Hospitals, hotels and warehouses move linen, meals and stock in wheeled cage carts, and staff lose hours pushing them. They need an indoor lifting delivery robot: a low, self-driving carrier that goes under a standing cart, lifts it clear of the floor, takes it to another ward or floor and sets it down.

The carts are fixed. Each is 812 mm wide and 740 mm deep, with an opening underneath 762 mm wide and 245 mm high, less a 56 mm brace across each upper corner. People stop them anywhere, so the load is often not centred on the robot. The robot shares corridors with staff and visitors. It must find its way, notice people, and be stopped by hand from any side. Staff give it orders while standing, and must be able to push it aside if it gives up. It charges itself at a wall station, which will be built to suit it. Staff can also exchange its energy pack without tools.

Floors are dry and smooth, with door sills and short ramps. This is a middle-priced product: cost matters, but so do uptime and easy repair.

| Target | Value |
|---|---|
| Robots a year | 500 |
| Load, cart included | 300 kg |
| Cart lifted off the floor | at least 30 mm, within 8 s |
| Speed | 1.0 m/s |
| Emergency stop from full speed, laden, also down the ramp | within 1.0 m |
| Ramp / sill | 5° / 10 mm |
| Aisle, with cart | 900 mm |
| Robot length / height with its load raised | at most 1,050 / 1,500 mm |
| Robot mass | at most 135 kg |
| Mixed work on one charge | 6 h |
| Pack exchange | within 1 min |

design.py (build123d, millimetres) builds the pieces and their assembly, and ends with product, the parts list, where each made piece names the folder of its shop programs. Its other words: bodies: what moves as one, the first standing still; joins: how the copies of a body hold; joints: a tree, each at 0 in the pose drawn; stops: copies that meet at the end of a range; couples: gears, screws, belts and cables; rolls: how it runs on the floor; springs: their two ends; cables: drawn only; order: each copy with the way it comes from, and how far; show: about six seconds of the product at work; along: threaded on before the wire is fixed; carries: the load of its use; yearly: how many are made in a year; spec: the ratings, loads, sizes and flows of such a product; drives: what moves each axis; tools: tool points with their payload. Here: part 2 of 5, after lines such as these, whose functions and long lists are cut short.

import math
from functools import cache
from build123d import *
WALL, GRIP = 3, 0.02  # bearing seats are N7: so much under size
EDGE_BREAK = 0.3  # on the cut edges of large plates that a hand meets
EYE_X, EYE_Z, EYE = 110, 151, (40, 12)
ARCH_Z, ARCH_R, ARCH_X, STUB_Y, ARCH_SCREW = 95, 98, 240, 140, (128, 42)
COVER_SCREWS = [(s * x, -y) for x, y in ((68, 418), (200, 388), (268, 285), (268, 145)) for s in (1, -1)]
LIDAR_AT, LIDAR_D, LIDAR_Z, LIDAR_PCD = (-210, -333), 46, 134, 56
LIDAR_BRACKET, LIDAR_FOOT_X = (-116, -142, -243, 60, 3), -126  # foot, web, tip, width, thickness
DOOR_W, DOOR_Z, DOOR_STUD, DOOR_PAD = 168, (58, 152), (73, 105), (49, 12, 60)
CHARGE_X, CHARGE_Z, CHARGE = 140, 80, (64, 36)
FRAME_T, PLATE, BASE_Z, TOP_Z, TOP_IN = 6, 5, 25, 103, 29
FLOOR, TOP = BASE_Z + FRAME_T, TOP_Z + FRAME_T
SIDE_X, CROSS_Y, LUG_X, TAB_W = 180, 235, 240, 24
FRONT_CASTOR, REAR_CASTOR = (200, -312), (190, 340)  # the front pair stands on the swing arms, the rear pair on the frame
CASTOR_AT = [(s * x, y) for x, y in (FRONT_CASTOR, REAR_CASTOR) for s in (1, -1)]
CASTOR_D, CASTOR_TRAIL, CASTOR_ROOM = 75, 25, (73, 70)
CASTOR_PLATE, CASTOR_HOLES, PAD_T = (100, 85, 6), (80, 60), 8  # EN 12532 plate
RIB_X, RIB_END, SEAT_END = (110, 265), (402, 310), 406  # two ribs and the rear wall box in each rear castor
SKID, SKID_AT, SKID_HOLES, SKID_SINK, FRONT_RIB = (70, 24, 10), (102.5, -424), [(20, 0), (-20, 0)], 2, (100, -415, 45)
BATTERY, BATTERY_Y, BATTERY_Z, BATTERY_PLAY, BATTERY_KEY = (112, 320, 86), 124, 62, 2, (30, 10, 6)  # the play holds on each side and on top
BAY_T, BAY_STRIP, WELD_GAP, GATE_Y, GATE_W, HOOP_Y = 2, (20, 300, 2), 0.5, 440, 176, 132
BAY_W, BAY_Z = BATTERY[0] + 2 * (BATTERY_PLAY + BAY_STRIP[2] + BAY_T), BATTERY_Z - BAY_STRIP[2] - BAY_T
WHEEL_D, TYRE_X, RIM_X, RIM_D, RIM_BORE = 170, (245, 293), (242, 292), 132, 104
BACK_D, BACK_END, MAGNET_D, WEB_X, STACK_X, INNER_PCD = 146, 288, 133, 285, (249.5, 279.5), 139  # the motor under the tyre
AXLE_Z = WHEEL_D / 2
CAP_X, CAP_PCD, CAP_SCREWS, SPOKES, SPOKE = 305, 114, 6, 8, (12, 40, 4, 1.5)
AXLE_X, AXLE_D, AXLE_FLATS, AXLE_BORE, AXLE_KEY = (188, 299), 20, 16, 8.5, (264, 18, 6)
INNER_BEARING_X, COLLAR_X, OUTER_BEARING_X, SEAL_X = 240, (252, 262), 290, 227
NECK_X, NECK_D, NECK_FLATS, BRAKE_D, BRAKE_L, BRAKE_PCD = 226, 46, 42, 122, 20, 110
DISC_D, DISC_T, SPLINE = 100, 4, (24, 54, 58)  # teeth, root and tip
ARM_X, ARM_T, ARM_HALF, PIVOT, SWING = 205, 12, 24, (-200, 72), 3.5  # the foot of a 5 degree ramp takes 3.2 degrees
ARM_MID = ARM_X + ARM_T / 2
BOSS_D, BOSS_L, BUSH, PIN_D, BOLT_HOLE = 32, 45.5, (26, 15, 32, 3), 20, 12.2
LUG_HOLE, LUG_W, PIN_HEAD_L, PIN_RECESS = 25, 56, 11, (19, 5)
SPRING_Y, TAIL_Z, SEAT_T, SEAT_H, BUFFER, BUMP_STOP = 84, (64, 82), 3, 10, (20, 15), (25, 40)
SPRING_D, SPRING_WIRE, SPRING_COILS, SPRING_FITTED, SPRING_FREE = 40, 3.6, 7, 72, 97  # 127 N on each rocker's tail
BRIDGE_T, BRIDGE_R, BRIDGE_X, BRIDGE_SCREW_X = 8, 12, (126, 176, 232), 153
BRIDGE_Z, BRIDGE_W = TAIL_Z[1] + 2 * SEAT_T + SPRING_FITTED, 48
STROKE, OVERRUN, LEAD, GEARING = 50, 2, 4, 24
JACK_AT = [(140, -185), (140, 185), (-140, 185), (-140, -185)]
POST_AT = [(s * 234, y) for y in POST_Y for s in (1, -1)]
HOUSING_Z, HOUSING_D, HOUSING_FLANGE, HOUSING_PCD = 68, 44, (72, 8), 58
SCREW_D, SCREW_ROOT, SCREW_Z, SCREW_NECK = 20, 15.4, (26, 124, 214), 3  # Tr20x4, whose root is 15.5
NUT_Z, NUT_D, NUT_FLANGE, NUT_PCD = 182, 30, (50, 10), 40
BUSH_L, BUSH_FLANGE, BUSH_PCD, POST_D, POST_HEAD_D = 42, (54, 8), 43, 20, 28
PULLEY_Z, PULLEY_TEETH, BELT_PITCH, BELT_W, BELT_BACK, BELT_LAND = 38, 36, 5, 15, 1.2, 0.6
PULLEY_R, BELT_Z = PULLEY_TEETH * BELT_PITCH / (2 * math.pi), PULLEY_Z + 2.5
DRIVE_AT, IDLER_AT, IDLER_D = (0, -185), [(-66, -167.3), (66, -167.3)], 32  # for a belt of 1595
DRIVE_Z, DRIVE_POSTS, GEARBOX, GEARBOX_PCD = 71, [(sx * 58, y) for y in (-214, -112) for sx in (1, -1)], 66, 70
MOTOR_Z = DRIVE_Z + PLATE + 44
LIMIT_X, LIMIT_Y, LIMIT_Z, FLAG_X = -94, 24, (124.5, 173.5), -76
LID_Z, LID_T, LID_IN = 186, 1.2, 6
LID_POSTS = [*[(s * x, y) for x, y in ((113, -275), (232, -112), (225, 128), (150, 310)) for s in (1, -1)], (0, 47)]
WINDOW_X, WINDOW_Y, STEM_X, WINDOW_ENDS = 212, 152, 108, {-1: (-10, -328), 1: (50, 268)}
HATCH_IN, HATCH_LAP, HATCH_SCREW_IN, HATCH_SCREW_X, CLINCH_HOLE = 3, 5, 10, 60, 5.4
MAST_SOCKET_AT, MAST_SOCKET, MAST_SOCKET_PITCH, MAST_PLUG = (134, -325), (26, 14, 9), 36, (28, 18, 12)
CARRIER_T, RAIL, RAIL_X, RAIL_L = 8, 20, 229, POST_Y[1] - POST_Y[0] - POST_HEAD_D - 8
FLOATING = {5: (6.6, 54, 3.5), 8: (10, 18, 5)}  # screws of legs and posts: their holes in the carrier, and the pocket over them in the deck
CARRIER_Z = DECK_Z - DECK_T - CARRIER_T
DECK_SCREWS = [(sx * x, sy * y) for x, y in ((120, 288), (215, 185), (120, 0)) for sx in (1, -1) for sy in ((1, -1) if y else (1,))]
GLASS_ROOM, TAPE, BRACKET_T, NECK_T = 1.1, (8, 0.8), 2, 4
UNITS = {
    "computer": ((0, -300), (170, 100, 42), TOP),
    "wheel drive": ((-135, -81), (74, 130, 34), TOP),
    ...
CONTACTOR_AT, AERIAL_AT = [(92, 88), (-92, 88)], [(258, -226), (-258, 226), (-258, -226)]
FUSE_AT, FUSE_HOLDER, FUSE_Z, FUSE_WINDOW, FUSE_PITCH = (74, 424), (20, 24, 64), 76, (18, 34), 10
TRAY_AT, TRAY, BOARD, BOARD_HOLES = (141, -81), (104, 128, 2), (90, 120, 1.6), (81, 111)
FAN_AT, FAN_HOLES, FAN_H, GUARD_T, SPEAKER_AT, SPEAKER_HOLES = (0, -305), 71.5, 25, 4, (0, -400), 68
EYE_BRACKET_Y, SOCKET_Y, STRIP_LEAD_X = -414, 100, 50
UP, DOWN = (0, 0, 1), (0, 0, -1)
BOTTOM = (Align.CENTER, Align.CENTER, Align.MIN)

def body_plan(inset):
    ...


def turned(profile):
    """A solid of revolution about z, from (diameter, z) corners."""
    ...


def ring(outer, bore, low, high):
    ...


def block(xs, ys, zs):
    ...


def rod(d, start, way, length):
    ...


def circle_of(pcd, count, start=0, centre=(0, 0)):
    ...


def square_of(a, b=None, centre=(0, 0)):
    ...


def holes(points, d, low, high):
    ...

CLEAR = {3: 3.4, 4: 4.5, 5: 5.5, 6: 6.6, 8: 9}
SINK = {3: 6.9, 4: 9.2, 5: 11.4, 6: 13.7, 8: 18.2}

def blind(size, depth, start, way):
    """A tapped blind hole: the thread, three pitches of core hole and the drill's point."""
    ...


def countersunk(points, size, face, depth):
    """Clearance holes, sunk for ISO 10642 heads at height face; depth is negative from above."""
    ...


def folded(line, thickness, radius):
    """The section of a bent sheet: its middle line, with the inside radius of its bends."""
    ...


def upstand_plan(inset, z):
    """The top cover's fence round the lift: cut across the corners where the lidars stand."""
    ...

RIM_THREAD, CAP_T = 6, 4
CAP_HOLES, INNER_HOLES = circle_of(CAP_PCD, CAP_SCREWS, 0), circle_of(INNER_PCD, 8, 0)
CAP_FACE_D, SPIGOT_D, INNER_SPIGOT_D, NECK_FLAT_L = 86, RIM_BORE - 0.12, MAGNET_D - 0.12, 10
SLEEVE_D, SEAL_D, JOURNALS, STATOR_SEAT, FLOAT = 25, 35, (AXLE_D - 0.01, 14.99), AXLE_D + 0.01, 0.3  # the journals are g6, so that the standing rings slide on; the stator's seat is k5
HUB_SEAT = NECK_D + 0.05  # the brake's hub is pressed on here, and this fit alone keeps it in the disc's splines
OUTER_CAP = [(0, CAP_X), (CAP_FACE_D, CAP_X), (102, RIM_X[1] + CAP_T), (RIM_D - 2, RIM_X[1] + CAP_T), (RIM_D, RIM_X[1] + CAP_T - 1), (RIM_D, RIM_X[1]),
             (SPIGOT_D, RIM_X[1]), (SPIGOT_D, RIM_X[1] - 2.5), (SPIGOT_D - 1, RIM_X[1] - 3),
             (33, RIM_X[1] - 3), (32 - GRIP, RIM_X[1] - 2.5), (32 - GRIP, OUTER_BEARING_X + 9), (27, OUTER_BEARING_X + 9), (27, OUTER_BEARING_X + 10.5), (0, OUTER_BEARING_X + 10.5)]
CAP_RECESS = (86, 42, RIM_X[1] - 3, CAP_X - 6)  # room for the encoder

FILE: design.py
INNER_CAP = [(SEAL_D + 1, NECK_X), (HUB_SEAT - 1, NECK_X), (HUB_SEAT, NECK_X + 0.5), (HUB_SEAT, RIM_X[0] - CAP_T), (BACK_D - 1, RIM_X[0] - CAP_T), (BACK_D, RIM_X[0] - CAP_T + 0.5), (BACK_D, RIM_X[0]),
             (INNER_SPIGOT_D, RIM_X[0]), (INNER_SPIGOT_D, RIM_X[0] + 2), (INNER_SPIGOT_D - 1, RIM_X[0] + 2.5), (52, RIM_X[0] + 2.5), (52, COLLAR_X[0]), (43, COLLAR_X[0]), (42 - GRIP, COLLAR_X[0] - 0.5),
             (42 - GRIP, INNER_BEARING_X), (36, INNER_BEARING_X), (36, INNER_BEARING_X - 1), (29, INNER_BEARING_X - 1), (29, SEAL_X + 7), (SEAL_D, SEAL_X + 7), (SEAL_D, NECK_X + 0.5)]
AXLE = [(14, AXLE_X[0]), (16, AXLE_X[0] + 1), (16, ARM_X - 1), (13.6, ARM_X - 1), (13.6, ARM_X + 2), (AXLE_D - 1, ARM_X + 2), (JOURNALS[0], ARM_X + 2.5), (JOURNALS[0], COLLAR_X[0]), (26, COLLAR_X[0]), (26, COLLAR_X[1]),
        (STATOR_SEAT, COLLAR_X[1]), (STATOR_SEAT, OUTER_BEARING_X - FLOAT - 0.5), (AXLE_D - 1, OUTER_BEARING_X - FLOAT), (JOURNALS[1], OUTER_BEARING_X - FLOAT), (JOURNALS[1], AXLE_X[1] - 0.5), (14, AXLE_X[1])]
BRAKE_X = ARM_X + ARM_T
SLEEVE = [(AXLE_D + 1, BRAKE_X), (39, BRAKE_X), (40, BRAKE_X + 0.5), (40, BRAKE_X + 6), (SLEEVE_D, BRAKE_X + 6), (SLEEVE_D, INNER_BEARING_X - 1), (SLEEVE_D - 0.6, INNER_BEARING_X),
          (AXLE_D + 0.7, INNER_BEARING_X), (AXLE_D + 0.1, INNER_BEARING_X - 0.3), (AXLE_D + 0.1, BRAKE_X + 0.45)]
RIM = [(MAGNET_D + 1, RIM_X[0]), (BACK_D - 1, RIM_X[0]), (BACK_D, RIM_X[0] + 0.5), (BACK_D, BACK_END - 0.5), (BACK_D - 1, BACK_END), (RIM_D, BACK_END), (RIM_D, RIM_X[1] - 0.5), (RIM_D - 1, RIM_X[1]),
       (RIM_BORE + 1, RIM_X[1]), (RIM_BORE, RIM_X[1] - 0.5), (RIM_BORE, WEB_X), (MAGNET_D, WEB_X), (MAGNET_D, RIM_X[0] + 0.5)]
LEAD_SLOT, AXLE_BORE_END = (sum(COLLAR_X) / 2, 9, 6), COLLAR_X[1] - 3


def solid_of(outside):
    """A turned piece without a bore."""
    return turned([(0, outside[0][1]), *outside, (0, outside[-1][1])])


def make_axle():
    start, length, width = AXLE_KEY
    with BuildPart() as axle:
        add(solid_of(AXLE))
        add(turned([(0, AXLE_X[0]), (AXLE_BORE, AXLE_X[0]), (AXLE_BORE, AXLE_BORE_END), (0, AXLE_BORE_END + 0.3 * AXLE_BORE)]), mode=Mode.SUBTRACT)
        for side in (1, -1):  # flats that take the motor's torque into the arm
            add(block((-15, 15), (side * AXLE_FLATS / 2, side * 15), (ARM_X, BRAKE_X + 1)), mode=Mode.SUBTRACT)
        with BuildSketch(Plane.XZ.offset(-AXLE_D / 2 - 1)):
            with Locations((0, start + length / 2)):
                SlotOverall(length, width, rotation=90)
        extrude(amount=4.5, mode=Mode.SUBTRACT)
        with BuildSketch(Plane.XZ):  # the motor's lead turns out of the bore here
            with Locations((0, LEAD_SLOT[0])):
                SlotOverall(*LEAD_SLOT[1:], rotation=90)
        extrude(amount=-15, mode=Mode.SUBTRACT)
    return axle.part


def make_axle_sleeve():
    """The axle's nut draws arm, sleeve and inner bearing against the collar; the seal runs on it."""
    with BuildPart() as sleeve:
        add(turned(SLEEVE))
    return sleeve.part


def make_lead_seal():
    """Silicone round the motor's lead, where it leaves the axle."""
    with BuildPart() as seal:
        with BuildSketch(Plane.XZ.offset(-4.5)):
            with Locations((0, LEAD_SLOT[0])):
                SlotOverall(*LEAD_SLOT[1:], rotation=90)
        extrude(amount=-8.5)
        add(Solid.make_torus(15.5, 2.55, Plane((0, 14, LEAD_SLOT[0] - 13.8), z_dir=(1, 0, 0))), mode=Mode.SUBTRACT)
    return seal.part


def make_rim():
    """The rotor's back iron."""
    with BuildPart() as rim:
        add(turned(RIM))
        add([blind(3, RIM_THREAD, (x, y, RIM_X[0]), UP) for x, y in INNER_HOLES] + holes(CAP_HOLES, 4, WEB_X, RIM_X[1]), mode=Mode.SUBTRACT)
    return rim.part


def cap_field():
    """One sunk field of the cap's face, between its boss, its rim and two ribs."""
    inner, outer, width, _ = SPOKE
    with BuildSketch(mode=Mode.PRIVATE) as field:
        Circle(outer)
        Circle(inner, mode=Mode.SUBTRACT)
        apex, half = width / 2 / math.sin(math.pi / SPOKES), math.tan(math.pi / SPOKES)
        Polygon((apex, 0), (apex + outer, -outer * half), (apex + outer, outer * half), align=None, mode=Mode.INTERSECT)
        fillet(field.vertices().filter_by(lambda v: abs(v.Y) > 0.1), 2.2)
    return field.face()


def make_outer_cap():
    with BuildPart() as cap:
        add(turned(OUTER_CAP))
        add(ring(*CAP_RECESS), mode=Mode.SUBTRACT)
        add(holes(CAP_HOLES, CLEAR[4], RIM_X[1], CAP_X), mode=Mode.SUBTRACT)
        with BuildSketch(Plane.XY.offset(CAP_X)):
            with PolarLocations(0, SPOKES, 180 / SPOKES):
                add(cap_field())
        extrude(amount=-SPOKE[3], mode=Mode.SUBTRACT)
    return cap.part


def make_inner_cap():
    with BuildPart() as cap:
        add(turned(INNER_CAP))
        add(holes(INNER_HOLES, CLEAR[3], NECK_X, RIM_X[0]), mode=Mode.SUBTRACT)
        for side in (1, -1):  # flats that key the brake's steel hub
            add(block((-25, 25), (side * NECK_FLATS / 2, side * 25), (NECK_X, NECK_X + NECK_FLAT_L)), mode=Mode.SUBTRACT)
    return cap.part


def make_tyre():
    with BuildPart() as tyre:
        add(ring(WHEEL_D, RIM_D + 0.1, *TYRE_X))
        add(rod(BACK_D + 0.1, (0, 0, TYRE_X[0]), UP, BACK_END - TYRE_X[0]), mode=Mode.SUBTRACT)
        fillet([e for e in tyre.edges().filter_by(GeomType.CIRCLE) if e.radius > WHEEL_D / 2 - 1], 8)
    return tyre.part


def make_stator():
    (low, high), bore = STACK_X, AXLE_D - 0.03
    with BuildPart() as stator:
        add(turned([(bore, COLLAR_X[1]), (60, COLLAR_X[1]), (66, low), (100, low), (102, low - 4), (118, low - 4), (120, low), (126, low), (126, high), (120, high), (118, high + 3.5), (bore, high + 3.5)]))
        add(block((-3, 3), (0, AXLE_D / 2 + 2.8), (250, 290)), mode=Mode.SUBTRACT)
    return stator.part


def make_magnet_ring():
    return ring(MAGNET_D - 0.1, 127.2, *STACK_X)


def make_encoder_ring():
    return ring(52, 42.05, 290, 296)


def make_encoder_reader():
    with BuildPart() as reader:
        add(block((-9, 9), (-34, -26.6), (283, 296)))
    return reader.part


def make_wheel_seal():
    with BuildPart() as seal:
        add(turned([(SLEEVE_D, 1), (29, 0), (SEAL_D, 0), (SEAL_D, 7), (32, 7), (32, 2), (28, 2.5), (SLEEVE_D, 4)]))
    return seal.part


BRAKE_HOLES = [p for start in (15, -15) for p in circle_of(BRAKE_PCD, 2, start)]
DISC_X, BRAKE_HEAD_X = BRAKE_X + 13, BRAKE_X + BRAKE_L - 4.5


def make_wheel_brake():
    bore, end, low, high = SPLINE[2] + 2, BRAKE_X + BRAKE_L, DISC_X - 0.1, DISC_X + DISC_T + 0.1
    with BuildPart() as brake:
        add(turned([(bore, BRAKE_X), (BRAKE_D, BRAKE_X), (BRAKE_D, end), (bore, end), (bore, high), (DISC_D + 0.6, high), (DISC_D + 0.6, low), (bore, low)]))
        add(holes(BRAKE_HOLES, CLEAR[4], BRAKE_X, end) + holes(BRAKE_HOLES, 7.5, BRAKE_HEAD_X, end), mode=Mode.SUBTRACT)
    return brake.part


def spline(play):
    teeth, root, tip = SPLINE
    with BuildSketch(mode=Mode.PRIVATE) as section:
        Circle(root / 2 + play)
        with PolarLocations(root / 2, teeth):
            Polygon((-1, -2.6 - play), ((tip - root) / 2 + play, -1.1 - play), ((tip - root) / 2 + play, 1.1 + play), (-1, 2.6 + play), align=None)
    return section.sketch


def make_brake_disc():
    """A steel core, lined on both faces; it slides on the hub's splines."""
    with BuildPart() as disc:
        with BuildSketch(Plane.XY.offset(DISC_X)):
            Circle(DISC_D / 2)
            add(spline(0.06), mode=Mode.SUBTRACT)
        extrude(amount=DISC_T)
    return disc.part


def make_brake_hub():
    with BuildPart() as hub:
        with BuildSketch(Plane.XY.offset(NECK_X + NECK_FLAT_L)):
            add(spline(0))
            with BuildSketch(mode=Mode.SUBTRACT):
                Circle(NECK_D / 2 - GRIP)
                Rectangle(NECK_D + 4, NECK_FLATS - GRIP, mode=Mode.INTERSECT)
        extrude(amount=0.5 - NECK_FLAT_L)
    return hub.part


ARM_PIVOT, ARM_SEAT = (PIVOT[0], PIVOT[1] - AXLE_Z), (SPRING_Y, TAIL_Z[1] - AXLE_Z)
SEAT_THREAD, PAD_L = 12, CASTOR_PLATE[1] + 2
PAD_END = FRONT_CASTOR[1] + PAD_L / 2
PAD_FORK, PAD_FORK_R = (44, 25), (6, 3)  # width and length; radii at its root and its tips


def make_swing_arm():
    """A rocker with the drive wheel behind its pivot and the front castor ahead, so that the load presses the tyre. Drawn flat about the axle: x to the rear, y up."""
    (pivot_y, pivot_z), (low, high), half, tail = PIVOT, TAIL_Z, BRAKE_D / 2, SPRING_Y + 20
    back = [(tail, high), (half + 1, high), (half - 2, AXLE_Z + ARM_HALF), (-half - 4, AXLE_Z + ARM_HALF), (-96, 94), (pivot_y - 25, pivot_z + ARM_HALF + 1), (-245, 117), (-272, 117), (-335, TOP_Z + 5)]
    belly = [(PAD_END, 80), (-255, 70), (pivot_y - 36, pivot_z - ARM_HALF), (pivot_y + 36, pivot_z - ARM_HALF), (-half - 4, low), (tail, low)]
    with BuildPart() as arm:
        with BuildSketch() as outline:
            with Locations((0, -AXLE_Z)):
                Polygon(*back, (back[-1][0], TOP_Z), (PAD_END, TOP_Z), *belly, align=None)
            fillet(outline.vertices().filter_by(lambda v: abs(v.Y + AXLE_Z - TOP_Z) > 0.1), 3)
            with BuildSketch(mode=Mode.SUBTRACT):
                Circle(AXLE_D / 2 + 0.1)
                Rectangle(30, AXLE_FLATS + 0.2, mode=Mode.INTERSECT)
            with Locations(ARM_PIVOT):
                Circle(BOSS_D / 2 + 0.1, mode=Mode.SUBTRACT)
        extrude(amount=ARM_T / 2, both=True)
        add(holes(BRAKE_HOLES, 4, -ARM_T, ARM_T), mode=Mode.SUBTRACT)
        add(blind(6, SEAT_THREAD, (*ARM_SEAT, 0), (0, -1, 0)), mode=Mode.SUBTRACT)
    return arm.part


BUSH_D = BUSH[0]
ARM_BOSS = [(BUSH_D + 1, -BOSS_L / 2), (BOSS_D - 1, -BOSS_L / 2), (BOSS_D, -BOSS_L / 2 + 0.5), (BOSS_D, ARM_T / 2), (BOSS_D + 4, ARM_T / 2), (BOSS_D + 4, BOSS_L / 2 - 0.5), (BOSS_D + 3, BOSS_L / 2), (BUSH_D + 1, BOSS_L / 2), (BUSH_D, BOSS_L / 2 - 0.5), (BUSH_D, -BOSS_L / 2 + 0.5)]
PIN_NECK, PIN_FIT, PIN_HEAD_FIT = 2 * (ARM_MID - SIDE_X - PLATE), PIN_D - 0.04, LUG_HOLE - 0.04  # the neck leaves the bushes 0.5 of end play
PIN_L = PIN_NECK + PIN_HEAD_L
BOLT_SEAT = PIN_L - PIN_RECESS[1]
PIVOT_PIN = [(BOLT_HOLE, 0), (PIN_FIT - 0.6, 0), (PIN_FIT, 0.3), (PIN_FIT, PIN_NECK), (PIN_HEAD_FIT - 1, PIN_NECK), (PIN_HEAD_FIT, PIN_NECK + 0.5), (PIN_HEAD_FIT, PIN_L - 0.5), (PIN_HEAD_FIT - 1, PIN_L),
             (PIN_RECESS[0], PIN_L), (PIN_RECESS[0], BOLT_SEAT), (BOLT_HOLE, BOLT_SEAT)]
SEAT_SPIGOT = SPRING_D - 2 * SPRING_WIRE - 1
SPRING_SEAT = [(CLEAR[6], 0), (SPRING_D + 2, 0), (SPRING_D + 2, SEAT_T), (SEAT_SPIGOT, SEAT_T), (SEAT_SPIGOT, SEAT_H - 1), (SEAT_SPIGOT - 2, SEAT_H), (CLEAR[6], SEAT_H)]


def make_arm_boss():
    with BuildPart() as boss:
        add(turned(ARM_BOSS))
    return boss.part


def make_arm_bush():
    outer, length, flange, flange_t = BUSH
    return turned([(PIN_D + 0.02, 0), (flange, 0), (flange, flange_t), (outer + 0.05, flange_t), (outer + 0.05, length), (PIN_D + 0.02, length)])


def make_pivot_pin():
    """Goes in through the lug. A bolt clamps it to the side wall alone, with 27 kN (160 MPa); its head slides in the lug's reamed hole, so that the welded fork may be 2 wider or narrower."""
    with BuildPart() as pin:
        add(turned(PIVOT_PIN))
    return pin.part


def make_spring_seat():
    with BuildPart() as seat:
        add(turned(SPRING_SEAT))
        add(countersunk([(0, 0)], 6, SEAT_H, -SEAT_H), mode=Mode.SUBTRACT)
    return seat.part


def make_spring():
    with BuildPart() as spring:
        add(ring(SPRING_D, SPRING_D - 2 * SPRING_WIRE, 0, SPRING_FITTED))
    return spring.part


def make_buffer(size, stud):
    """One under each rocker's tail ends its droop, and a long one inside the spring its rise."""
    d, height = size
    return solid_of([(6, -stud), (6, 0), (d, 0), (d, height - 3), (d - 5, height)])


BRIDGE_SCREWS, BRIDGE_THREADS = [(BRIDGE_SCREW_X, y) for y in (13, -13)], [(ARM_MID, 0)]


def make_spring_bridge():
    (foot, web, tip), half = BRIDGE_X, BRIDGE_T / 2
    with BuildPart() as bridge:
        section = folded([(foot, TOP + half), (web, TOP + half), (web, BRIDGE_Z + half), (tip, BRIDGE_Z + half)], BRIDGE_T, BRIDGE_R)
        extrude(Plane.XZ * section, amount=BRIDGE_W / 2, both=True)
        add(holes(BRIDGE_SCREWS, CLEAR[6], TOP, TOP + BRIDGE_T), mode=Mode.SUBTRACT)
        add(holes(BRIDGE_THREADS, 6, BRIDGE_Z, BRIDGE_Z + BRIDGE_T), mode=Mode.SUBTRACT)
    return bridge.part


# ---- The robot's castors: the top of the plate is z = 0, the wheels trail toward +y
CASTOR_H = TOP_Z - PAD_T
CASTOR_AXLE = CASTOR_D / 2 - CASTOR_H


def castor_face(hole, length=CASTOR_PLATE[1]):
    with BuildSketch(mode=Mode.PRIVATE) as face:
        RectangleRounded(CASTOR_PLATE[0], length, 8)
        with Locations(*square_of(*CASTOR_HOLES)):
            Circle(hole / 2, mode=Mode.SUBTRACT)
    return face.sketch


def make_castor_pad():
    """Lies under the swing arm's nose, so that a castor is changed from below. Its fork straddles the arm's deep part; 5 mm fillet welds run along both sides of nose and fork, and under the fork. The right one is turned over."""
    (width, length), (root_r, tip_r), middle, root = PAD_FORK, PAD_FORK_R, ARM_MID - FRONT_CASTOR[0], PAD_L / 2
    with BuildPart() as pad:
        with BuildSketch() as outline:
            add(castor_face(8, PAD_L))
            with Locations((middle, root + length / 2)):
                Rectangle(width, length)
                fillet(outline.vertices().sort_by_distance((middle, root, 0))[:2], root_r)
                fillet(outline.vertices().group_by(Axis.Y)[-1], tip_r)
                Rectangle(ARM_T + 2 * WELD_GAP, length, mode=Mode.SUBTRACT)
        extrude(amount=PAD_T)
    return pad.part


# a rear castor's plate lies square to the body's corner
SEAT_HOLES = [(REAR_CASTOR[0] + (u + v) / math.sqrt(2), REAR_CASTOR[1] + (v - u) / math.sqrt(2)) for u, v in square_of(*CASTOR_HOLES)]


def make_castor_seat():
    """Doubles the top plate over a rear castor, and is welded to the rear wall and both ribs."""
    inner, outer, wall = RIB_X[0] + PLATE, RIB_X[1], CROSS_Y + PLATE
    slant = sum(REAR_CASTOR) + PAD_L / math.sqrt(2)
    with BuildPart() as seat:
        with BuildSketch():
            Polygon((inner, wall), (outer, wall), (outer, slant - outer), (slant - SEAT_END, SEAT_END), (inner, SEAT_END), align=None)
            fillet(vertices(), 3)
            with Locations(*SEAT_HOLES):
                Circle(4, mode=Mode.SUBTRACT)
        extrude(amount=PAD_T)
    return seat.part


def make_castor_plate():
    with BuildPart() as plate:
        extrude(castor_face(CLEAR[8]), amount=-CASTOR_PLATE[2])
        add(ring(64, 20, -11, -CASTOR_PLATE[2]))
    return plate.part


def make_castor_fork():
    with BuildPart() as fork:
        add(solid_of([(60, -19), (64, -17), (64, -11.05), (19.9, -11.05), (19.9, -6.5)]))
        with BuildSketch(Plane.YZ):
            Polygon((-24, -18), (28, -18), (CASTOR_TRAIL + 14, CASTOR_AXLE - 8), (CASTOR_TRAIL - 12, CASTOR_AXLE - 12), align=None)
        extrude(amount=6, both=True)
        add(rod(12.1, (-7, CASTOR_TRAIL, CASTOR_AXLE), (1, 0, 0), 14), mode=Mode.SUBTRACT)
    return fork.part


def make_castor_wheels():
    half = [(24, 6.3), (44, 6.3), (CASTOR_D - 4, 7), (CASTOR_D, 9), (CASTOR_D, 25), (CASTOR_D - 4, 27), (56, 27), (52, 24), (20, 24), (20, 27)]
    return solid_of([*[(d, -z) for d, z in half[::-1]], (12, -6.3), (12, 6.3), *half])


# ================================================================ Welded frame
def both_ends(points):
    """The points, and the same turned half round the robot's middle."""
    return [*points, *[(-x, -y) for x, y in points]]


def both_sides(points):
    return [*points, *[(-x, y) for x, y in points]]


def unit_holes(name):
    """The two screws of an electric unit stand in flanges at its far ends."""
    (x, y), (width, length, _), _ = UNITS[name]
    return [(x + s * (width / 2 - 5), y) if width > length else (x, y + s * (length / 2 - 5)) for s in (1, -1)]


PILLARS = both_ends(COVER_SCREWS)
LIDAR_SCREWS = both_ends(circle_of(LIDAR_PCD, 3, 0, LIDAR_AT))
LIDAR_POSTS, LIDAR_FEET = LIDAR_SCREWS[3:], [(LIDAR_FOOT_X, LIDAR_AT[1] + dy) for dy in (20, -20)]
HOUSING_SCREWS = [p for at in JACK_AT for p in circle_of(HOUSING_PCD, 4, 45, at)]
BUSH_SCREWS = [p for at in POST_AT for p in circle_of(BUSH_PCD, 4, 45, at)]
SEAT_SCREWS = [(s * x, y) for s in (1, -1) for x, y in SEAT_HOLES]
CASTOR_SCREWS = [p for at in CASTOR_AT[:2] for p in square_of(*CASTOR_HOLES, centre=at)] + SEAT_SCREWS
BRIDGE_FEET = both_sides([(x, SPRING_Y + y) for x, y in BRIDGE_SCREWS])
EYE_FEET = both_sides([(EYE_X + dx, EYE_BRACKET_Y + 18) for dx in (15, -15)])
LIMIT_FEET = [(LIMIT_X - 19, LIMIT_Y + dy) for dy in (7, -7)]
TRAY_FEET = [(TRAY_AT[0], TRAY_AT[1] + dy) for dy in (45, -45)]
CONTACTOR_FEET = [(x, y + dy) for x, y in CONTACTOR_AT for dy in (26, -26)]
SOCKET_FEET = [(31, SOCKET_Y), (-31, SOCKET_Y)]
UNIT_FEET = {seat: [p for name in UNITS if UNITS[name][2] == seat for p in unit_holes(name)] for seat in (TOP, FLOOR)}
FAN_FEET = square_of(FAN_HOLES, centre=FAN_AT)
CHARGE_FEET, FUSE_FEET = [(CHARGE_X + s * 20, 421) for s in (1, -1)], [(FUSE_AT[0], FUSE_AT[1] + s * 6) for s in (1, -1)]
UNDER_SCREWS = [(SPEAKER_AT[0] + s * SPEAKER_HOLES / 2, SPEAKER_AT[1]) for s in (1, -1)] + CHARGE_FEET + FUSE_FEET
SEATS = both_sides([(ARM_MID, SPRING_Y)])
LOOM_HOLES, LOOM_D, PULLEY_ROOM = [(78, 386), (-92, 388), (45, -375)], 20, 70
# thread -> places
SKIDS = both_sides([SKID_AT])
SKID_SCREWS = [(x + dx, y + dy) for x, y in SKIDS for dx, dy in SKID_HOLES]
BASE_THREADS = {4: UNIT_FEET[FLOOR] + FAN_FEET, 6: DRIVE_POSTS + SEATS + SKID_SCREWS}

TOP_THREADS = {3: LIDAR_POSTS, 4: PILLARS + LID_POSTS + LIDAR_FEET + UNIT_FEET[TOP] + EYE_FEET + LIMIT_FEET + TRAY_FEET + CONTACTOR_FEET + SOCKET_FEET, 5: BUSH_SCREWS, 6: HOUSING_SCREWS + AERIAL_AT + BRIDGE_FEET}
WHEEL_ROOM, BRAKE_ROOM, SPRING_ROOM = ARCH_R + 3, 52, SPRING_Y + SPRING_D / 2 + 4
BAY_ROOM, BAY_LAP = BAY_W / 2 + WELD_GAP, BAY_W / 2 - BAY_T / 2  # the bay lies loose in the rear wall, and the top plate laps half of each of its edges


def cut_out(corners, radius):
    with BuildSketch(mode=Mode.PRIVATE) as window:
        Polygon(*corners, align=None)
        fillet(window.vertices(), radius)
    return window.sketch


def base_blank():
    half = [(BRAKE_X - 3, BRAKE_ROOM), (RIM_X[0] - 8, BRAKE_ROOM), (RIM_X[0] - 8, WHEEL_ROOM), (330, WHEEL_ROOM)]
    notch = [*[(x, -y) for x, y in half], *half[::-1]]
    with BuildPart() as plate:
        with BuildSketch(Plane.XY.offset(BASE_Z)):
            add(body_plan(WALL + 0.4))
            add([cut_out(notch, 8), cut_out([(-x, y) for x, y in notch[::-1]], 8)], mode=Mode.SUBTRACT)
            for points, radius in ((CASTOR_AT[:2], CASTOR_ROOM[0]), (CASTOR_AT[2:], CASTOR_ROOM[1]), ([*JACK_AT, DRIVE_AT], PULLEY_ROOM / 2), (POST_AT, 17)):  # castors, pulleys and stop washers go in from below
                with Locations(*points):
                    Circle(radius, mode=Mode.SUBTRACT)
            for at, slots, length in ((FAN_AT, 5, 56), (SPEAKER_AT, 3, 40)):
                with Locations(at), GridLocations(12, 0, slots, 1):
                    SlotOverall(length, 6, rotation=90, mode=Mode.SUBTRACT)
        extrude(amount=FRAME_T)
    return plate.part


def make_base_plate():
    with BuildPart() as plate:
        add(base_blank())
        chamfer(plate.faces().sort_by(Axis.Z)[0].edges(), EDGE_BREAK)  # a hand reaches under the robot
        add([h for size, points in BASE_THREADS.items() for h in holes(points, size, BASE_Z, FLOOR)], mode=Mode.SUBTRACT)
        add(countersunk(UNDER_SCREWS, 4, BASE_Z, FRAME_T), mode=Mode.SUBTRACT)
    return plate.part


def make_top_plate():
    notch = [(SIDE_X + PLATE, -WHEEL_ROOM), (330, -WHEEL_ROOM), (330, SPRING_ROOM), (SIDE_X + PLATE, SPRING_ROOM)]
    # the swing arm's nose and its castor pad rise through the plate
    left, right, front = FRONT_CASTOR[0] - CASTOR_PLATE[0] / 2 - 4, FRONT_CASTOR[0] + CASTOR_PLATE[0] / 2 + 4, PAD_END - PAD_L - 2
    fork_in, fork_out, fork_end = ARM_MID - PAD_FORK[0] / 2 - 4, ARM_MID + PAD_FORK[0] / 2 + 4, PAD_END + PAD_FORK[1] + 4.5
    nose = [(left, front), (right + 20, front), (right + 20, front + 32), (right, front + 44), (right, -262), (fork_out, -262), (fork_out, fork_end), (BRAKE_X + 4, fork_end), (BRAKE_X + 4, -219),
            (ARM_X - 4, -219), (ARM_X - 4, fork_end), (fork_in, fork_end), (fork_in, -262), (left, -262)]
    sided = [[(s * x, y) for x, y in corners[::s]] for corners in (notch, nose) for s in (1, -1)]
    windows = [*sided, [(-88, -230), (88, -230), (88, 40), (-88, 40)], [(-52, -350), (52, -350), (52, -260), (-52, -260)]]
    with BuildPart() as plate:
        with BuildSketch(Plane.XY.offset(TOP_Z)):
            add(body_plan(TOP_IN))
            add([cut_out(corners, 3) for corners in windows], mode=Mode.SUBTRACT)
            add(cut_out([(-BAY_LAP, BATTERY_Y - 3), (BAY_LAP, BATTERY_Y - 3), (BAY_LAP, 500), (-BAY_LAP, 500)], 2.5), mode=Mode.SUBTRACT)
            for points, d in ((JACK_AT, HOUSING_D + 0.4), (POST_AT, POST_D + 3), (SEAT_SCREWS, CLEAR[8]), (LOOM_HOLES, LOOM_D)):
                with Locations(*points):
                    Circle(d / 2, mode=Mode.SUBTRACT)
        extrude(amount=FRAME_T)
        add([h for size, points in TOP_THREADS.items() for h in holes(points, size, TOP_Z, TOP)], mode=Mode.SUBTRACT)
    return plate.part


def make_grommet(hole, sheet, skin=None):
    """A blind one has a skin across it, at that height."""
    with BuildPart() as grommet:
        add(turned([(hole - 4, -1.5), (hole + 1, -1.5), (hole + 2.4, 0), (hole, 0), (hole, sheet), (hole + 2.4, sheet), (hole + 1, sheet + 1.5), (hole - 4, sheet + 1.5)]))
        if skin is not None:
            add(rod(hole - 4, (0, 0, skin), UP, 1.5))
    return grommet.part


WALL_H = TOP_Z - FLOOR


def upright(start, end, height=WALL_H):
    """A plate that stands on the base, drawn flat: x along it, y the height over the floor."""
    return Pos((start + end) / 2, FLOOR + height / 2) * Rectangle(end - start, height, mode=Mode.PRIVATE)


def make_side_wall():
    with BuildPart() as wall:
        with BuildSketch():
            add(upright(-CROSS_Y - PLATE, CROSS_Y))
            with Locations(PIVOT):
                Circle(BOLT_HOLE / 2, mode=Mode.SUBTRACT)
            with Locations((0, TOP_Z)):  # the motor's lead swings free from z 71 to 98, and the axle's nut goes in here
                RectangleRounded(60, 94, 10, mode=Mode.SUBTRACT)
        extrude(amount=PLATE)
    return wall.part


def cross_wall(half, vents, bay):
    with BuildPart() as wall:
        with BuildSketch():
            add(upright(-half, half))
            with Locations(*[(x, FLOOR + WALL_H / 2) for x in vents]), GridLocations(16, 0, 5, 1):
                SlotOverall(44, 8, rotation=90, mode=Mode.SUBTRACT)  # air passes, and no finger from the castors' wells to the belt
            if bay:
                with Locations((0, BAY_Z)):
                    RectangleRounded(2 * BAY_ROOM, 100, 2.5, align=(Align.CENTER, Align.MIN), mode=Mode.SUBTRACT)
        extrude(amount=PLATE)
    return wall.part


def make_front_wall():
    return cross_wall(SIDE_X, (-110, 0, 110), False)


def make_rear_wall():
    return cross_wall(RIB_X[1] + PLATE, (-222, 222), True)


def lug(start, end, height=WALL_H, hole=None, at=None):
    with BuildPart() as part:
        with BuildSketch():
            add(upright(start, end, height))
            if hole:
                with Locations(at):
                    Circle(hole / 2, mode=Mode.SUBTRACT)
        extrude(amount=PLATE)
    return part.part


def make_pivot_lug():
    return lug(PIVOT[0] - LUG_W / 2, PIVOT[0] + LUG_W / 2, WALL_H, LUG_HOLE, PIVOT)


def make_arch_tab():
    return lug(-TAB_W / 2, TAB_W / 2, TAB_W, 4, (0, ARCH_SCREW[1]))


def make_inner_rib():
    return lug(CROSS_Y + PLATE, RIB_END[0])


def make_outer_rib():
    return lug(CROSS_Y + PLATE, RIB_END[1])


def make_front_rib():
    """Leads a skid's push into the front wall; the leads of the front stop button pass its hollow corner."""
    _, end, radius = FRONT_RIB
    return lug(end, -CROSS_Y - PLATE, WALL_H, 2 * radius, (end, TOP_Z))


def make_skid():
    """Its lower edges are bevelled, and its screws' heads lie deeper than it may wear."""
    height, cone = SKID[2], (SINK[6] - CLEAR[6]) / 2
    with BuildPart() as skid:
        Box(*SKID, align=BOTTOM)
        chamfer(skid.edges().group_by(Axis.Z)[0].filter_by(Axis.X), 3)
        add([Pos(*at) * turned([(0, 0), (SINK[6], 0), (SINK[6], SKID_SINK), (CLEAR[6], SKID_SINK + cone), (CLEAR[6], height), (0, height)]) for at in SKID_HOLES], mode=Mode.SUBTRACT)
    return skid.part


BATTERY_TOP, GATE_BAR, RECEPTACLE_D = BATTERY_Z + BATTERY[2], 11, 12
DOOR_STUDS = both_sides([DOOR_STUD])


def make_battery_gate():
    """The bay's mouth: its tooth lets the pack in one way only, the fuses stand out through its small window, and the door seats on it."""
    x, width, depth = BATTERY_KEY
    with BuildPart() as gate:
        with BuildSketch():
            add(upright(-GATE_W / 2, GATE_W / 2, BATTERY_TOP + GATE_BAR - FLOOR))
            fillet(vertices().group_by(Axis.Y)[-1], 10)
            with Locations((0, BATTERY_Z + BATTERY[2] / 2)):
                RectangleRounded(BATTERY[0] + 2 * BATTERY_PLAY, BATTERY[2] + 2 * BATTERY_PLAY, 6, mode=Mode.SUBTRACT)
            with Locations((x, BATTERY_TOP)):
                RectangleRounded(width, 2 * depth, 1.5)
            with Locations((FUSE_AT[0], FUSE_Z)):
                RectangleRounded(*FUSE_WINDOW, 2.5, mode=Mode.SUBTRACT)
            with Locations(*DOOR_STUDS):
                Circle(RECEPTACLE_D / 2, mode=Mode.SUBTRACT)
            with Locations((-STRIP_LEAD_X, FLOOR)):  # the rear switch strip's leads pass here
                SlotOverall(36, 12, rotation=90, mode=Mode.SUBTRACT)
        extrude(amount=PLATE)
    return gate.part


def make_battery_hoop():
    """Keeps the pack's front end down, so that no bump loads its plug."""
    with BuildPart() as hoop:
        with BuildSketch():
            with Locations((0, TOP)):
                RectangleRounded(BAY_W + 2 * GATE_BAR, 2 * (BATTERY_TOP + GATE_BAR - TOP), 10)
                RectangleRounded(2 * BAY_ROOM, 2 * (BATTERY_TOP + BATTERY_PLAY - TOP), 3, mode=Mode.SUBTRACT)
            split(bisect_by=Plane.XZ.offset(-TOP), keep=Keep.BOTTOM)
        extrude(amount=PLATE)
    return hoop.part


def make_battery_bay():
    x, z = BAY_W / 2 - BAY_T / 2, BAY_Z + BAY_T / 2
    with BuildPart() as bay:
        extrude(Plane.XZ.offset(-BATTERY_Y) * folded([(-x, TOP_Z), (-x, z), (x, z), (x, TOP_Z)], BAY_T, BAY_T), amount=GATE_Y - BATTERY_Y, dir=(0, 1, 0))
    return bay.part


def make_bay_strip():
    """The pack slides on two of these, and between two more; their ends are bevelled."""
    width, length, t = BAY_STRIP
    with BuildPart() as strip:
        Box(width, length, t, align=BOTTOM)
        chamfer(strip.edges().group_by(Axis.Z)[-1].filter_by(Axis.X), 1.5)
    return strip.part


# ================================================================ Lift
FLANGE_TOP, BEARING_H = TOP + HOUSING_FLANGE[1], 10
# Two 7201 stand back to back in each housing: they carry the load, and take the belt's pull off the nut
BEARING_Z, SPACER_Z = (HOUSING_Z, FLANGE_TOP - BEARING_H), (HOUSING_Z + BEARING_H, FLANGE_TOP - BEARING_H)
HOUSING = [(33, HOUSING_Z), (HOUSING_D - 2, HOUSING_Z), (HOUSING_D, HOUSING_Z + 1), (HOUSING_D, TOP), (HOUSING_FLANGE[0], TOP), (HOUSING_FLANGE[0], FLANGE_TOP - 0.5), (HOUSING_FLANGE[0] - 1, FLANGE_TOP),
           (33, FLANGE_TOP), (32 - GRIP, FLANGE_TOP - 0.5), (32 - GRIP, SPACER_Z[1]), (27, SPACER_Z[1]), (27, SPACER_Z[0]), (32 - GRIP, SPACER_Z[0]), (32 - GRIP, HOUSING_Z + 0.5)]
LEG_Z, LEG_THREAD = NUT_Z + NUT_FLANGE[1], 12
LEG_D, LEG_BORE = NUT_FLANGE[0] + 2, NUT_D + 0.2
LEG = [(LEG_BORE + 1.3, LEG_Z), (LEG_D - 1, LEG_Z), (LEG_D, LEG_Z + 0.5), (LEG_D, CARRIER_Z - 0.5), (LEG_D - 1, CARRIER_Z), (LEG_BORE + 1.3, CARRIER_Z), (LEG_BORE, CARRIER_Z - 0.65), (LEG_BORE, LEG_Z + 0.65)]
THREAD_Z = SCREW_Z[1] + SCREW_NECK
POST_END, POST_SHOULDER, POST_THREAD = TOP_Z - OVERRUN, TOP + BUSH_L + STROKE + OVERRUN, 15
POST = [(POST_D - 2, POST_END), (POST_D - 0.01, POST_END + 1), (POST_D - 0.01, POST_SHOULDER), (POST_HEAD_D, POST_SHOULDER), (POST_HEAD_D, CARRIER_Z - 0.5), (POST_HEAD_D - 1, CARRIER_Z)]
COLLAR, SPACER = ([(12.05, low), (17.4, low), (18, low + 0.3), (18, high - 0.3), (17.4, high), (12.05, high)] for low, high in ((FLANGE_TOP, SCREW_Z[1]), SPACER_Z))
PULLEY_L, KEY_Z, KEY_L = 28, PULLEY_Z + 6, 16


def make_screw_housing():
    with BuildPart() as housing:
        add(turned(HOUSING))
        add(holes(circle_of(HOUSING_PCD, 4, 45), CLEAR[6], TOP, FLANGE_TOP), mode=Mode.SUBTRACT)
    return housing.part


def make_thrust_collar():
    with BuildPart() as collar:
        add(turned(COLLAR))
    return collar.part


def make_bearing_spacer():
    """Ground to the housing's shoulders: the pulley's nut clamps it between the inner rings, and nothing through the balls."""
    with BuildPart() as spacer:
        add(turned(SPACER))
    return spacer.part


def make_lift_leg():
    with BuildPart() as leg:
        add(turned(LEG))
        for z, way in ((LEG_Z, UP), (CARRIER_Z, DOWN)):
            add([blind(5, LEG_THREAD, (x, y, z), way) for x, y in circle_of(NUT_PCD, 4, 0)], mode=Mode.SUBTRACT)
    return leg.part


def make_guide_post():
    """Its shoulder is the lift's lower stop and the washer under its end the upper one, each behind a soft ring."""
    with BuildPart() as post:
        add(solid_of(POST))
        add([blind(8, POST_THREAD, (0, 0, POST_END), UP), blind(8, POST_THREAD, (0, 0, CARRIER_Z), DOWN)], mode=Mode.SUBTRACT)
    return post.part


def keyway(d, depth):
    with BuildSketch(Plane.YZ.offset(d / 2), mode=Mode.PRIVATE) as seat:
        with Locations((0, KEY_Z + KEY_L / 2)):
            SlotOverall(KEY_L, 4, rotation=90)
    return Solid.extrude(seat.sketch.face(), (-depth, 0, 0))


def pulley_end():
    """The end of a lift screw or of the gearbox's shaft: thread for the lock nut, and the pulley's seat."""
    return [(9, SCREW_Z[0]), (10, SCREW_Z[0] + 0.5), (10, PULLEY_Z + 0.5), (12, PULLEY_Z + 0.5)]


def make_lead_screw():
    """The thread is drawn plain. The neck under it is turned just below its root, so that the thrust collar bears on a full ring of 72 mm2."""
    with BuildPart() as screw:
        add(solid_of([*pulley_end(), (12, SCREW_Z[1]), (SCREW_ROOT, SCREW_Z[1]), (SCREW_ROOT, THREAD_Z), (SCREW_D, THREAD_Z), (SCREW_D, SCREW_Z[2] - 2), (SCREW_ROOT, SCREW_Z[2])]))
        add(keyway(12, 2.5), mode=Mode.SUBTRACT)
    return screw.part


def make_lead_nut():
    with BuildPart() as nut:
        add(turned([(SCREW_D, NUT_Z), (NUT_FLANGE[0], NUT_Z), (NUT_FLANGE[0], LEG_Z), (NUT_D, LEG_Z), (NUT_D, NUT_Z + 27), (NUT_D - 2, NUT_Z + 28), (SCREW_D, NUT_Z + 28)]))
        add(holes(circle_of(NUT_PCD, 4, 0), CLEAR[5], NUT_Z, LEG_Z), mode=Mode.SUBTRACT)
    return nut.part


def make_ball_bush():
    with BuildPart() as bush:
        add(turned([(POST_D + 0.02, 0), (BUSH_FLANGE[0], 0), BUSH_FLANGE, (32, BUSH_FLANGE[1]), (32, BUSH_L), (POST_D + 0.02, BUSH_L)]))
        add(holes(circle_of(BUSH_PCD, 4, 45), CLEAR[5], 0, BUSH_FLANGE[1]), mode=Mode.SUBTRACT)
    return bush.part


def make_pulley():
    """HTD 5M; a groove looks along +x, over the keyway."""
    tip, top = PULLEY_R - BELT_LAND, PULLEY_Z + 18.5
    with BuildPart() as pulley:
        with BuildSketch(Plane.XY.offset(PULLEY_Z + 1.5)):
            Circle(tip)
            with PolarLocations(tip, PULLEY_TEETH):
                Polygon((0.3, 1.7), (-2.2, 1.2), (-2.2, -1.2), (0.3, -1.7), align=None, mode=Mode.SUBTRACT)
        extrude(amount=17)
        add([ring(62, 12, PULLEY_Z, PULLEY_Z + 1.5), ring(62, 12, top, top + 1.5), ring(36, 12, top, PULLEY_Z + PULLEY_L)])
        add([rod(12.02, (0, 0, PULLEY_Z), UP, PULLEY_L), block((0, 7.8), (-2, 2), (PULLEY_Z, PULLEY_Z + PULLEY_L))], mode=Mode.SUBTRACT)
    return pulley.part


def belt_path():
    """Anticlockwise round the four screws, then idler, drive pulley, idler. For each wheel: centre, radius of the pitch line (negative
    where the belt's back runs on it), heading on arrival, angle turned, and the straight run that follows."""
    idler = -(IDLER_D / 2 + BELT_BACK)
    wheels = [*[(at, PULLEY_R) for at in JACK_AT], (IDLER_AT[0], idler), (DRIVE_AT, PULLEY_R), (IDLER_AT[1], idler)]
    runs = []
    for (a, ra), (b, rb) in zip(wheels, wheels[1:] + wheels[:1]):
        span = math.dist(a, b)
        runs.append((math.atan2(b[1] - a[1], b[0] - a[0]) - math.asin((rb - ra) / span), math.sqrt(span ** 2 - (rb - ra) ** 2)))
    return [(at, r, runs[k - 1][0], math.copysign((math.copysign(1, r) * (runs[k][0] - runs[k - 1][0])) % math.tau, r), runs[k][1]) for k, (at, r) in enumerate(wheels)]


BELT = belt_path()
BELT_L = sum(r * turn + run for _, r, _, turn, run in BELT)
BELT_TEETH = round(BELT_L / BELT_PITCH)


def on_belt(s, out):
    """The point s along the belt and so far outside its pitch line."""
    s %= BELT_L
    for (x, y), r, heading, turn, run in BELT:
        if s <= r * turn + run + 1e-6:
            t, on = heading + min(s / r / turn, 1) * turn, max(s - r * turn, 0)
            return x + (r + out) * math.sin(t) + on * math.cos(t), y - (r + out) * math.cos(t) + on * math.sin(t)
        s -= r * turn + run


def pulley_turns():
    """How each toothed pulley stands, so that a groove meets a tooth of the belt."""
    turns, s, pitch = [], 0, BELT_L / BELT_TEETH
    for _, r, heading, turn, run in BELT:
        if r > 0:
            turns.append(math.degrees(heading + (round((s + r * turn / 2) / pitch) * pitch - s) / r) - 90)
        s += r * turn + run
    return turns


def make_belt():
    pitch = BELT_L / BELT_TEETH
    flank = [(-1.5, -BELT_LAND + 0.05), (-1, -2.6), (1, -2.6), (1.5, -BELT_LAND + 0.05)]
    with BuildPart() as belt:
        with BuildLine() as back:
            s = 0
            for _, r, _, turn, run in BELT:
                ThreePointArc(*[on_belt(s + r * turn * f, BELT_BACK) for f in (0, 0.5, 1)])
                Line(on_belt(s + r * turn, BELT_BACK), on_belt(s + r * turn + run, BELT_BACK))
                s += r * turn + run
        teeth = Wire.make_polygon([on_belt(k * pitch + along, out) for k in range(BELT_TEETH) for along, out in flank])
        extrude(Face(back.wire(), [teeth]), amount=BELT_W, dir=UP)
    return belt.part


DRIVE_TOP = DRIVE_Z + PLATE
GEARBOX_SCREWS = circle_of(GEARBOX_PCD, 4, 45, DRIVE_AT)
MOTOR_Y, MOTOR_SCREWS, GRUB = DRIVE_AT[1] + GEARBOX / 2 + 10, circle_of(70, 4, 45), 8


def make_drive_plate():
    with BuildPart() as plate:
        with BuildSketch(Plane.XY.offset(DRIVE_Z)):
            with Locations((0, -163)):
                RectangleRounded(168, 126, 10)
            for points, d in (([DRIVE_AT], 44.3), (GEARBOX_SCREWS, CLEAR[5]), (DRIVE_POSTS, CLEAR[6])):
                with Locations(*points):
                    Circle(d / 2, mode=Mode.SUBTRACT)
            with Locations(*IDLER_AT):  # the idlers slide to tension the belt
                SlotOverall(24, 8.5, rotation=90, mode=Mode.SUBTRACT)
        extrude(amount=PLATE)
    return plate.part


def make_gearbox():
    x, y = DRIVE_AT
    with BuildPart() as box:
        with BuildSketch(Plane.XY.offset(DRIVE_TOP)):
            with Locations(DRIVE_AT):
                RectangleRounded(GEARBOX, GEARBOX, 6)
        extrude(amount=76)
        with BuildSketch(Plane.XZ.offset(-MOTOR_Y)):
            with Locations((0, MOTOR_Z)):
                RectangleRounded(62, 62, 5)
        extrude(amount=12)
        add(rod(44, (x, y, DRIVE_Z + 1), UP, 5))
        add([rod(20.1, (x, y, DRIVE_Z), UP, 40), rod(29, (x, y, MOTOR_Z - 19), UP, 19), rod(25, (0, MOTOR_Y, MOTOR_Z), (0, -1, 0), 25), rod(29, (x, y, MOTOR_Z), (0, 1, 0), 19)], mode=Mode.SUBTRACT)
        add([rod(6, (0, MOTOR_Y - GRUB, MOTOR_Z), UP, 35), rod(50.05, (0, MOTOR_Y, MOTOR_Z), (0, -1, 0), 3.5)], mode=Mode.SUBTRACT)
        add(holes(GEARBOX_SCREWS, 5, DRIVE_TOP, DRIVE_TOP + 12) + [rod(4, (u, MOTOR_Y, MOTOR_Z + v), (0, -1, 0), 10) for u, v in MOTOR_SCREWS], mode=Mode.SUBTRACT)
    return box.part


def make_gearbox_output():
    with BuildPart() as shaft:
        add(solid_of([*pulley_end(), (12, PULLEY_Z + PULLEY_L), (20, PULLEY_Z + PULLEY_L), (20, MOTOR_Z - 18), (27.8, MOTOR_Z - 18), (27.8, MOTOR_Z - 14), (15.8, MOTOR_Z - 8)]))
        add(keyway(12, 2.5), mode=Mode.SUBTRACT)
    return shaft.part


def make_gearbox_input():
    """From the motor's flange inward."""
    with BuildPart() as pinion:
        add(turned([(14.02, -4), (24, -4), (24, -25), (27.8, -25), (27.8, -29), (15.8, -35), (0, -35), (0, -27), (14.02, -27)]))
        add([block((0, 9.3), (-2.52, 2.52), (-26, -4)), rod(4, (0, 0, -GRUB), (0, -1, 0), 13)], mode=Mode.SUBTRACT)
    return pinion.part


def make_lift_motor():
    """From its flange backward: windings, brake, encoder."""
    with BuildPart() as motor:
        with BuildSketch():
            RectangleRounded(60, 60, 5)
        extrude(amount=8)
        with BuildSketch():
            Rectangle(60, 60)
            Circle(31, mode=Mode.INTERSECT)
        extrude(amount=76)
        add([solid_of([(50, -3), (50, 0)]), solid_of([(58, 76), (58, 108), (50, 108), (50, 126), (46, 128)])])
        add([solid_of([(14.1, -3), (14.1, 12), (31, 12), (31, 72), (14.1, 72), (14.1, 120)]), *holes(MOTOR_SCREWS, CLEAR[4], 0, 8)], mode=Mode.SUBTRACT)
    return motor.part


def make_lift_rotor():
    with BuildPart() as rotor:
        add(solid_of([(14, -26), (14, 12.2), (30, 12.2), (30, 71.8), (14, 71.8), (14, 118)]))
        add(block((5, 9), (-2.5, 2.5), (-24, -8)))  # DIN 6885 key
    return rotor.part


def make_idler_stud():
    return solid_of([(16, PULLEY_Z - 1), (16, PULLEY_Z + 0.9), (10, PULLEY_Z + 0.9), (10, PULLEY_Z + 19.1), (16, PULLEY_Z + 19.1), (16, DRIVE_Z), (8, DRIVE_Z), (8, DRIVE_TOP + 12)])


def make_idler():
    return ring(IDLER_D, 10.05, PULLEY_Z + 1, PULLEY_Z + 19)


LEG_SCREWS = [p for at in JACK_AT for p in circle_of(NUT_PCD, 4, 0, at)]
FLAG_SCREWS = [(FLAG_X + 15, LIMIT_Y + dy) for dy in (7, -7)]


def tee(end, inset=0):
    """A window of the carrier, less an inset; end is -1 at the front."""
    top, tip = WINDOW_ENDS[end]
    half = [(WINDOW_X - inset, top + end * inset), (WINDOW_X - inset, end * (WINDOW_Y - inset)), (STEM_X - inset, end * (WINDOW_Y - inset)), (STEM_X - inset, tip - end * inset)]
    return cut_out([*half, *[(-x, y) for x, y in half[::-1]]][::end], 12)


def hatch_screws(end):
    top, tip = WINDOW_ENDS[end]
    return both_sides([(HATCH_SCREW_X, top + end * HATCH_SCREW_IN), (WINDOW_X - HATCH_SCREW_IN, (top + end * WINDOW_Y) / 2), (HATCH_SCREW_X, tip - end * HATCH_SCREW_IN)])


HATCH_SCREWS, LID_TOP = hatch_screws(-1) + hatch_screws(1), LID_Z + LID_T
MAST_SOCKET_SCREWS = [(MAST_SOCKET_AT[0] + s * MAST_SOCKET_PITCH / 2, MAST_SOCKET_AT[1]) for s in (1, -1)]


def make_carrier():
    """Legs and posts find their own places in its wide holes; their screws are tightened last, with the lift down."""
    with BuildPart() as carrier:
        with BuildSketch(Plane.XY.offset(CARRIER_Z)):
            add(cut_out([(252, -226), (252, 226), (144, 306), (-144, 306), (-252, 226), (-252, -226), (-144, -306), (144, -306)], 16))
            add([tee(end) for end in WINDOW_ENDS], mode=Mode.SUBTRACT)
            for points, d in ((JACK_AT, SCREW_D + 4), (DECK_SCREWS, 6), (FLAG_SCREWS, 4), (LEG_SCREWS, FLOATING[5][0]), (POST_AT, FLOATING[8][0])):
                with Locations(*points):
                    Circle(d / 2, mode=Mode.SUBTRACT)
        extrude(amount=CARRIER_T)
    return carrier.part


def make_carrier_rail():
    return tube(RAIL_L, RAIL)


def make_limit_flag():
    """Its edge passes the lower switch 0.5 before the bottom of the stroke, and the upper one 0.5 before the top."""
    with BuildPart() as flag:
        section = folded([(FLAG_X, LIMIT_Z[1] + 0.5), (FLAG_X, CARRIER_Z - 1), (FLAG_X + 24, CARRIER_Z - 1)], BRACKET_T, BRACKET_T)
        extrude(Plane.XZ.offset(-LIMIT_Y) * section, amount=14, both=True)
        add(holes(FLAG_SCREWS, CLEAR[4], CARRIER_Z - 3, CARRIER_Z), mode=Mode.SUBTRACT)
    return flag.part


def make_limit_bracket():
    with BuildPart() as bracket:
        section = folded([(LIMIT_X - 28, TOP + 1.5), (LIMIT_X, TOP + 1.5), (LIMIT_X, LIMIT_Z[1] + 11)], 3, 3)
        extrude(Plane.XZ.offset(-LIMIT_Y) * section, amount=14, both=True)
        add(holes(LIMIT_FEET, CLEAR[4], TOP, TOP + 3), mode=Mode.SUBTRACT)
        with BuildSketch(Plane.YZ.offset(LIMIT_X)):  # each switch is set 2 up or down between its nuts
            with Locations(*[(LIMIT_Y, z) for z in LIMIT_Z]):
                SlotOverall(12.4, 8.4, rotation=90)
        extrude(amount=2, both=True, mode=Mode.SUBTRACT)
    return bracket.part


def make_lid():
    """Shuts the fence's opening round the legs and posts, and stays on for good; all that is serviced lies under its two hatches."""
    with BuildPart() as lid:
        with BuildSketch(Plane.XY.offset(LID_Z)):
            add(upstand_plan(LID_IN, 0))
            add([tee(end, HATCH_IN + HATCH_LAP) for end in WINDOW_ENDS], mode=Mode.SUBTRACT)
            with Locations(*HATCH_SCREWS):
                Circle(8)
            with Locations(*both_sides([(ARCH_X + 27, 0)])):
                RectangleRounded(60, 90, 5, mode=Mode.SUBTRACT)
            with Locations((FLAG_X, LIMIT_Y)):
                SlotOverall(38, 8, rotation=90, mode=Mode.SUBTRACT)
            with Locations(MAST_SOCKET_AT):
                RectangleRounded(MAST_SOCKET[0] + 0.6, MAST_SOCKET[1] + 0.6, 1, mode=Mode.SUBTRACT)
            for points, d in ((JACK_AT, LEG_D + 4), (POST_AT, POST_HEAD_D + 4), (LID_POSTS, CLEAR[4]), (HATCH_SCREWS, CLINCH_HOLE), (MAST_SOCKET_SCREWS, CLEAR[3])):
                with Locations(*points):
                    Circle(d / 2, mode=Mode.SUBTRACT)
        extrude(amount=LID_T)
    return lid.part


def hatch(end):
    """With the deck off, it lifts straight out through the carrier's window, wherever the lift stands."""
    with BuildPart() as part:
        with BuildSketch(Plane.XY.offset(LID_TOP)):
            add(tee(end, HATCH_IN))
            with Locations(*hatch_screws(end)):
                Circle(CLEAR[4] / 2, mode=Mode.SUBTRACT)
        extrude(amount=LID_T)
    return part.part


def make_front_hatch():
    """Over safety board, wheel drive, computer, gearmotor and the belt's idlers."""
    return hatch(-1)


def make_rear_hatch():
    """Over contactors, battery socket and the plugs of lift drive and converter."""
    return hatch(1)


def keyed_section(play):
    """The mast plug's nose: one corner is cut off."""
    x, y = MAST_SOCKET[0] / 2 - 2 + play, MAST_SOCKET[1] / 2 - 2 + play
    with BuildSketch(mode=Mode.PRIVATE) as section:
        Polygon((x, -y), (x, y - 3), (x - 3, y), (-x, y), (-x, -y), align=None)
    return section.sketch


LATCH_W, LATCH_Z, LATCH_BARB = 8, 5, 0.6


def make_mast_socket():
    """Its flange lies under the lid, at z = 0; its contacts are left out."""
    width, depth, height = MAST_SOCKET
    with BuildPart() as socket:
        with BuildSketch():
            RectangleRounded(MAST_SOCKET_PITCH + 9, depth + 4, 3)
        extrude(amount=-5)
        with BuildSketch(Plane.XY.offset(-2 * height)):
            RectangleRounded(width, depth, 1)
        extrude(amount=3 * height)
        with BuildSketch(Plane.XY.offset(height)):
            add(keyed_section(0.1))
        extrude(amount=-height, mode=Mode.SUBTRACT)
        chamfer(socket.faces().sort_by(Axis.Z)[-1].inner_wires()[0].edges(), 0.6)
        add(block((-LATCH_W / 2 - 0.3, LATCH_W / 2 + 0.3), (-depth, LATCH_BARB + 0.2 - depth / 2), (2, LATCH_Z)), mode=Mode.SUBTRACT)
        add(holes([(s * MAST_SOCKET_PITCH / 2, 0) for s in (1, -1)], 3, -5, 0), mode=Mode.SUBTRACT)
    return socket.part


def make_mast_plug():
    """The whole loom of deck, mast and head ends here. The loom leaves to the rear; a thumb on the latch frees it."""
    (width, length, height), face, seat = MAST_PLUG, -MAST_SOCKET[1] / 2, MAST_SOCKET[2]
    with BuildPart() as plug:
        with BuildSketch(Plane.XY.offset(seat)):
            add(keyed_section(0))
        extrude(amount=1 - seat)
        with BuildSketch(Plane.XY.offset(seat)):
            with Locations((0, face + 1 + length / 2)):
                RectangleRounded(width, length, 2)
        extrude(amount=height)
        with BuildSketch(Plane.YZ):
            with Locations((face, 0)):
                Polygon((-1.4, 2.5), (-0.2, 2.5), (LATCH_BARB, LATCH_Z - 0.6), (LATCH_BARB, LATCH_Z - 0.05), (-0.2, LATCH_Z - 0.05), (-0.2, seat + 6), (2, seat + 6), (2, seat + 7.5),
                        (-0.2, seat + 7.5), (-1.2, seat + height), (-2.4, seat + height), (-1.4, seat + 7.5), align=None)
        extrude(amount=LATCH_W / 2, both=True)
    return plug.part


# ================================================================ Electrics and their brackets
def make_unit(name):
    """A cased unit with a flange at each end and ribs on its lid."""
    (x, y), (width, length, height), seat = UNITS[name]
    inner = (width - 20, length) if width > length else (width, length - 20)
    with BuildPart() as unit:
        with BuildSketch(Plane.XY.offset(seat)):
            with Locations((x, y)):
                RectangleRounded(width, length, 3)
        extrude(amount=3)
        with BuildSketch(Plane.XY.offset(seat)):
            with Locations((x, y)):
                RectangleRounded(*inner, 3)
        extrude(amount=height)
        if min(inner) > 50:
            with BuildSketch(Plane.XY.offset(seat + height)):
                with Locations((x, y)), GridLocations(inner[0] - 18, 8, 1, int(inner[1] // 8) - 1):
                    Rectangle(inner[0] - 32, 4)
            extrude(amount=-5, mode=Mode.SUBTRACT)
        add(holes(unit_holes(name), CLEAR[4], seat, seat + 3), mode=Mode.SUBTRACT)
    return unit.part
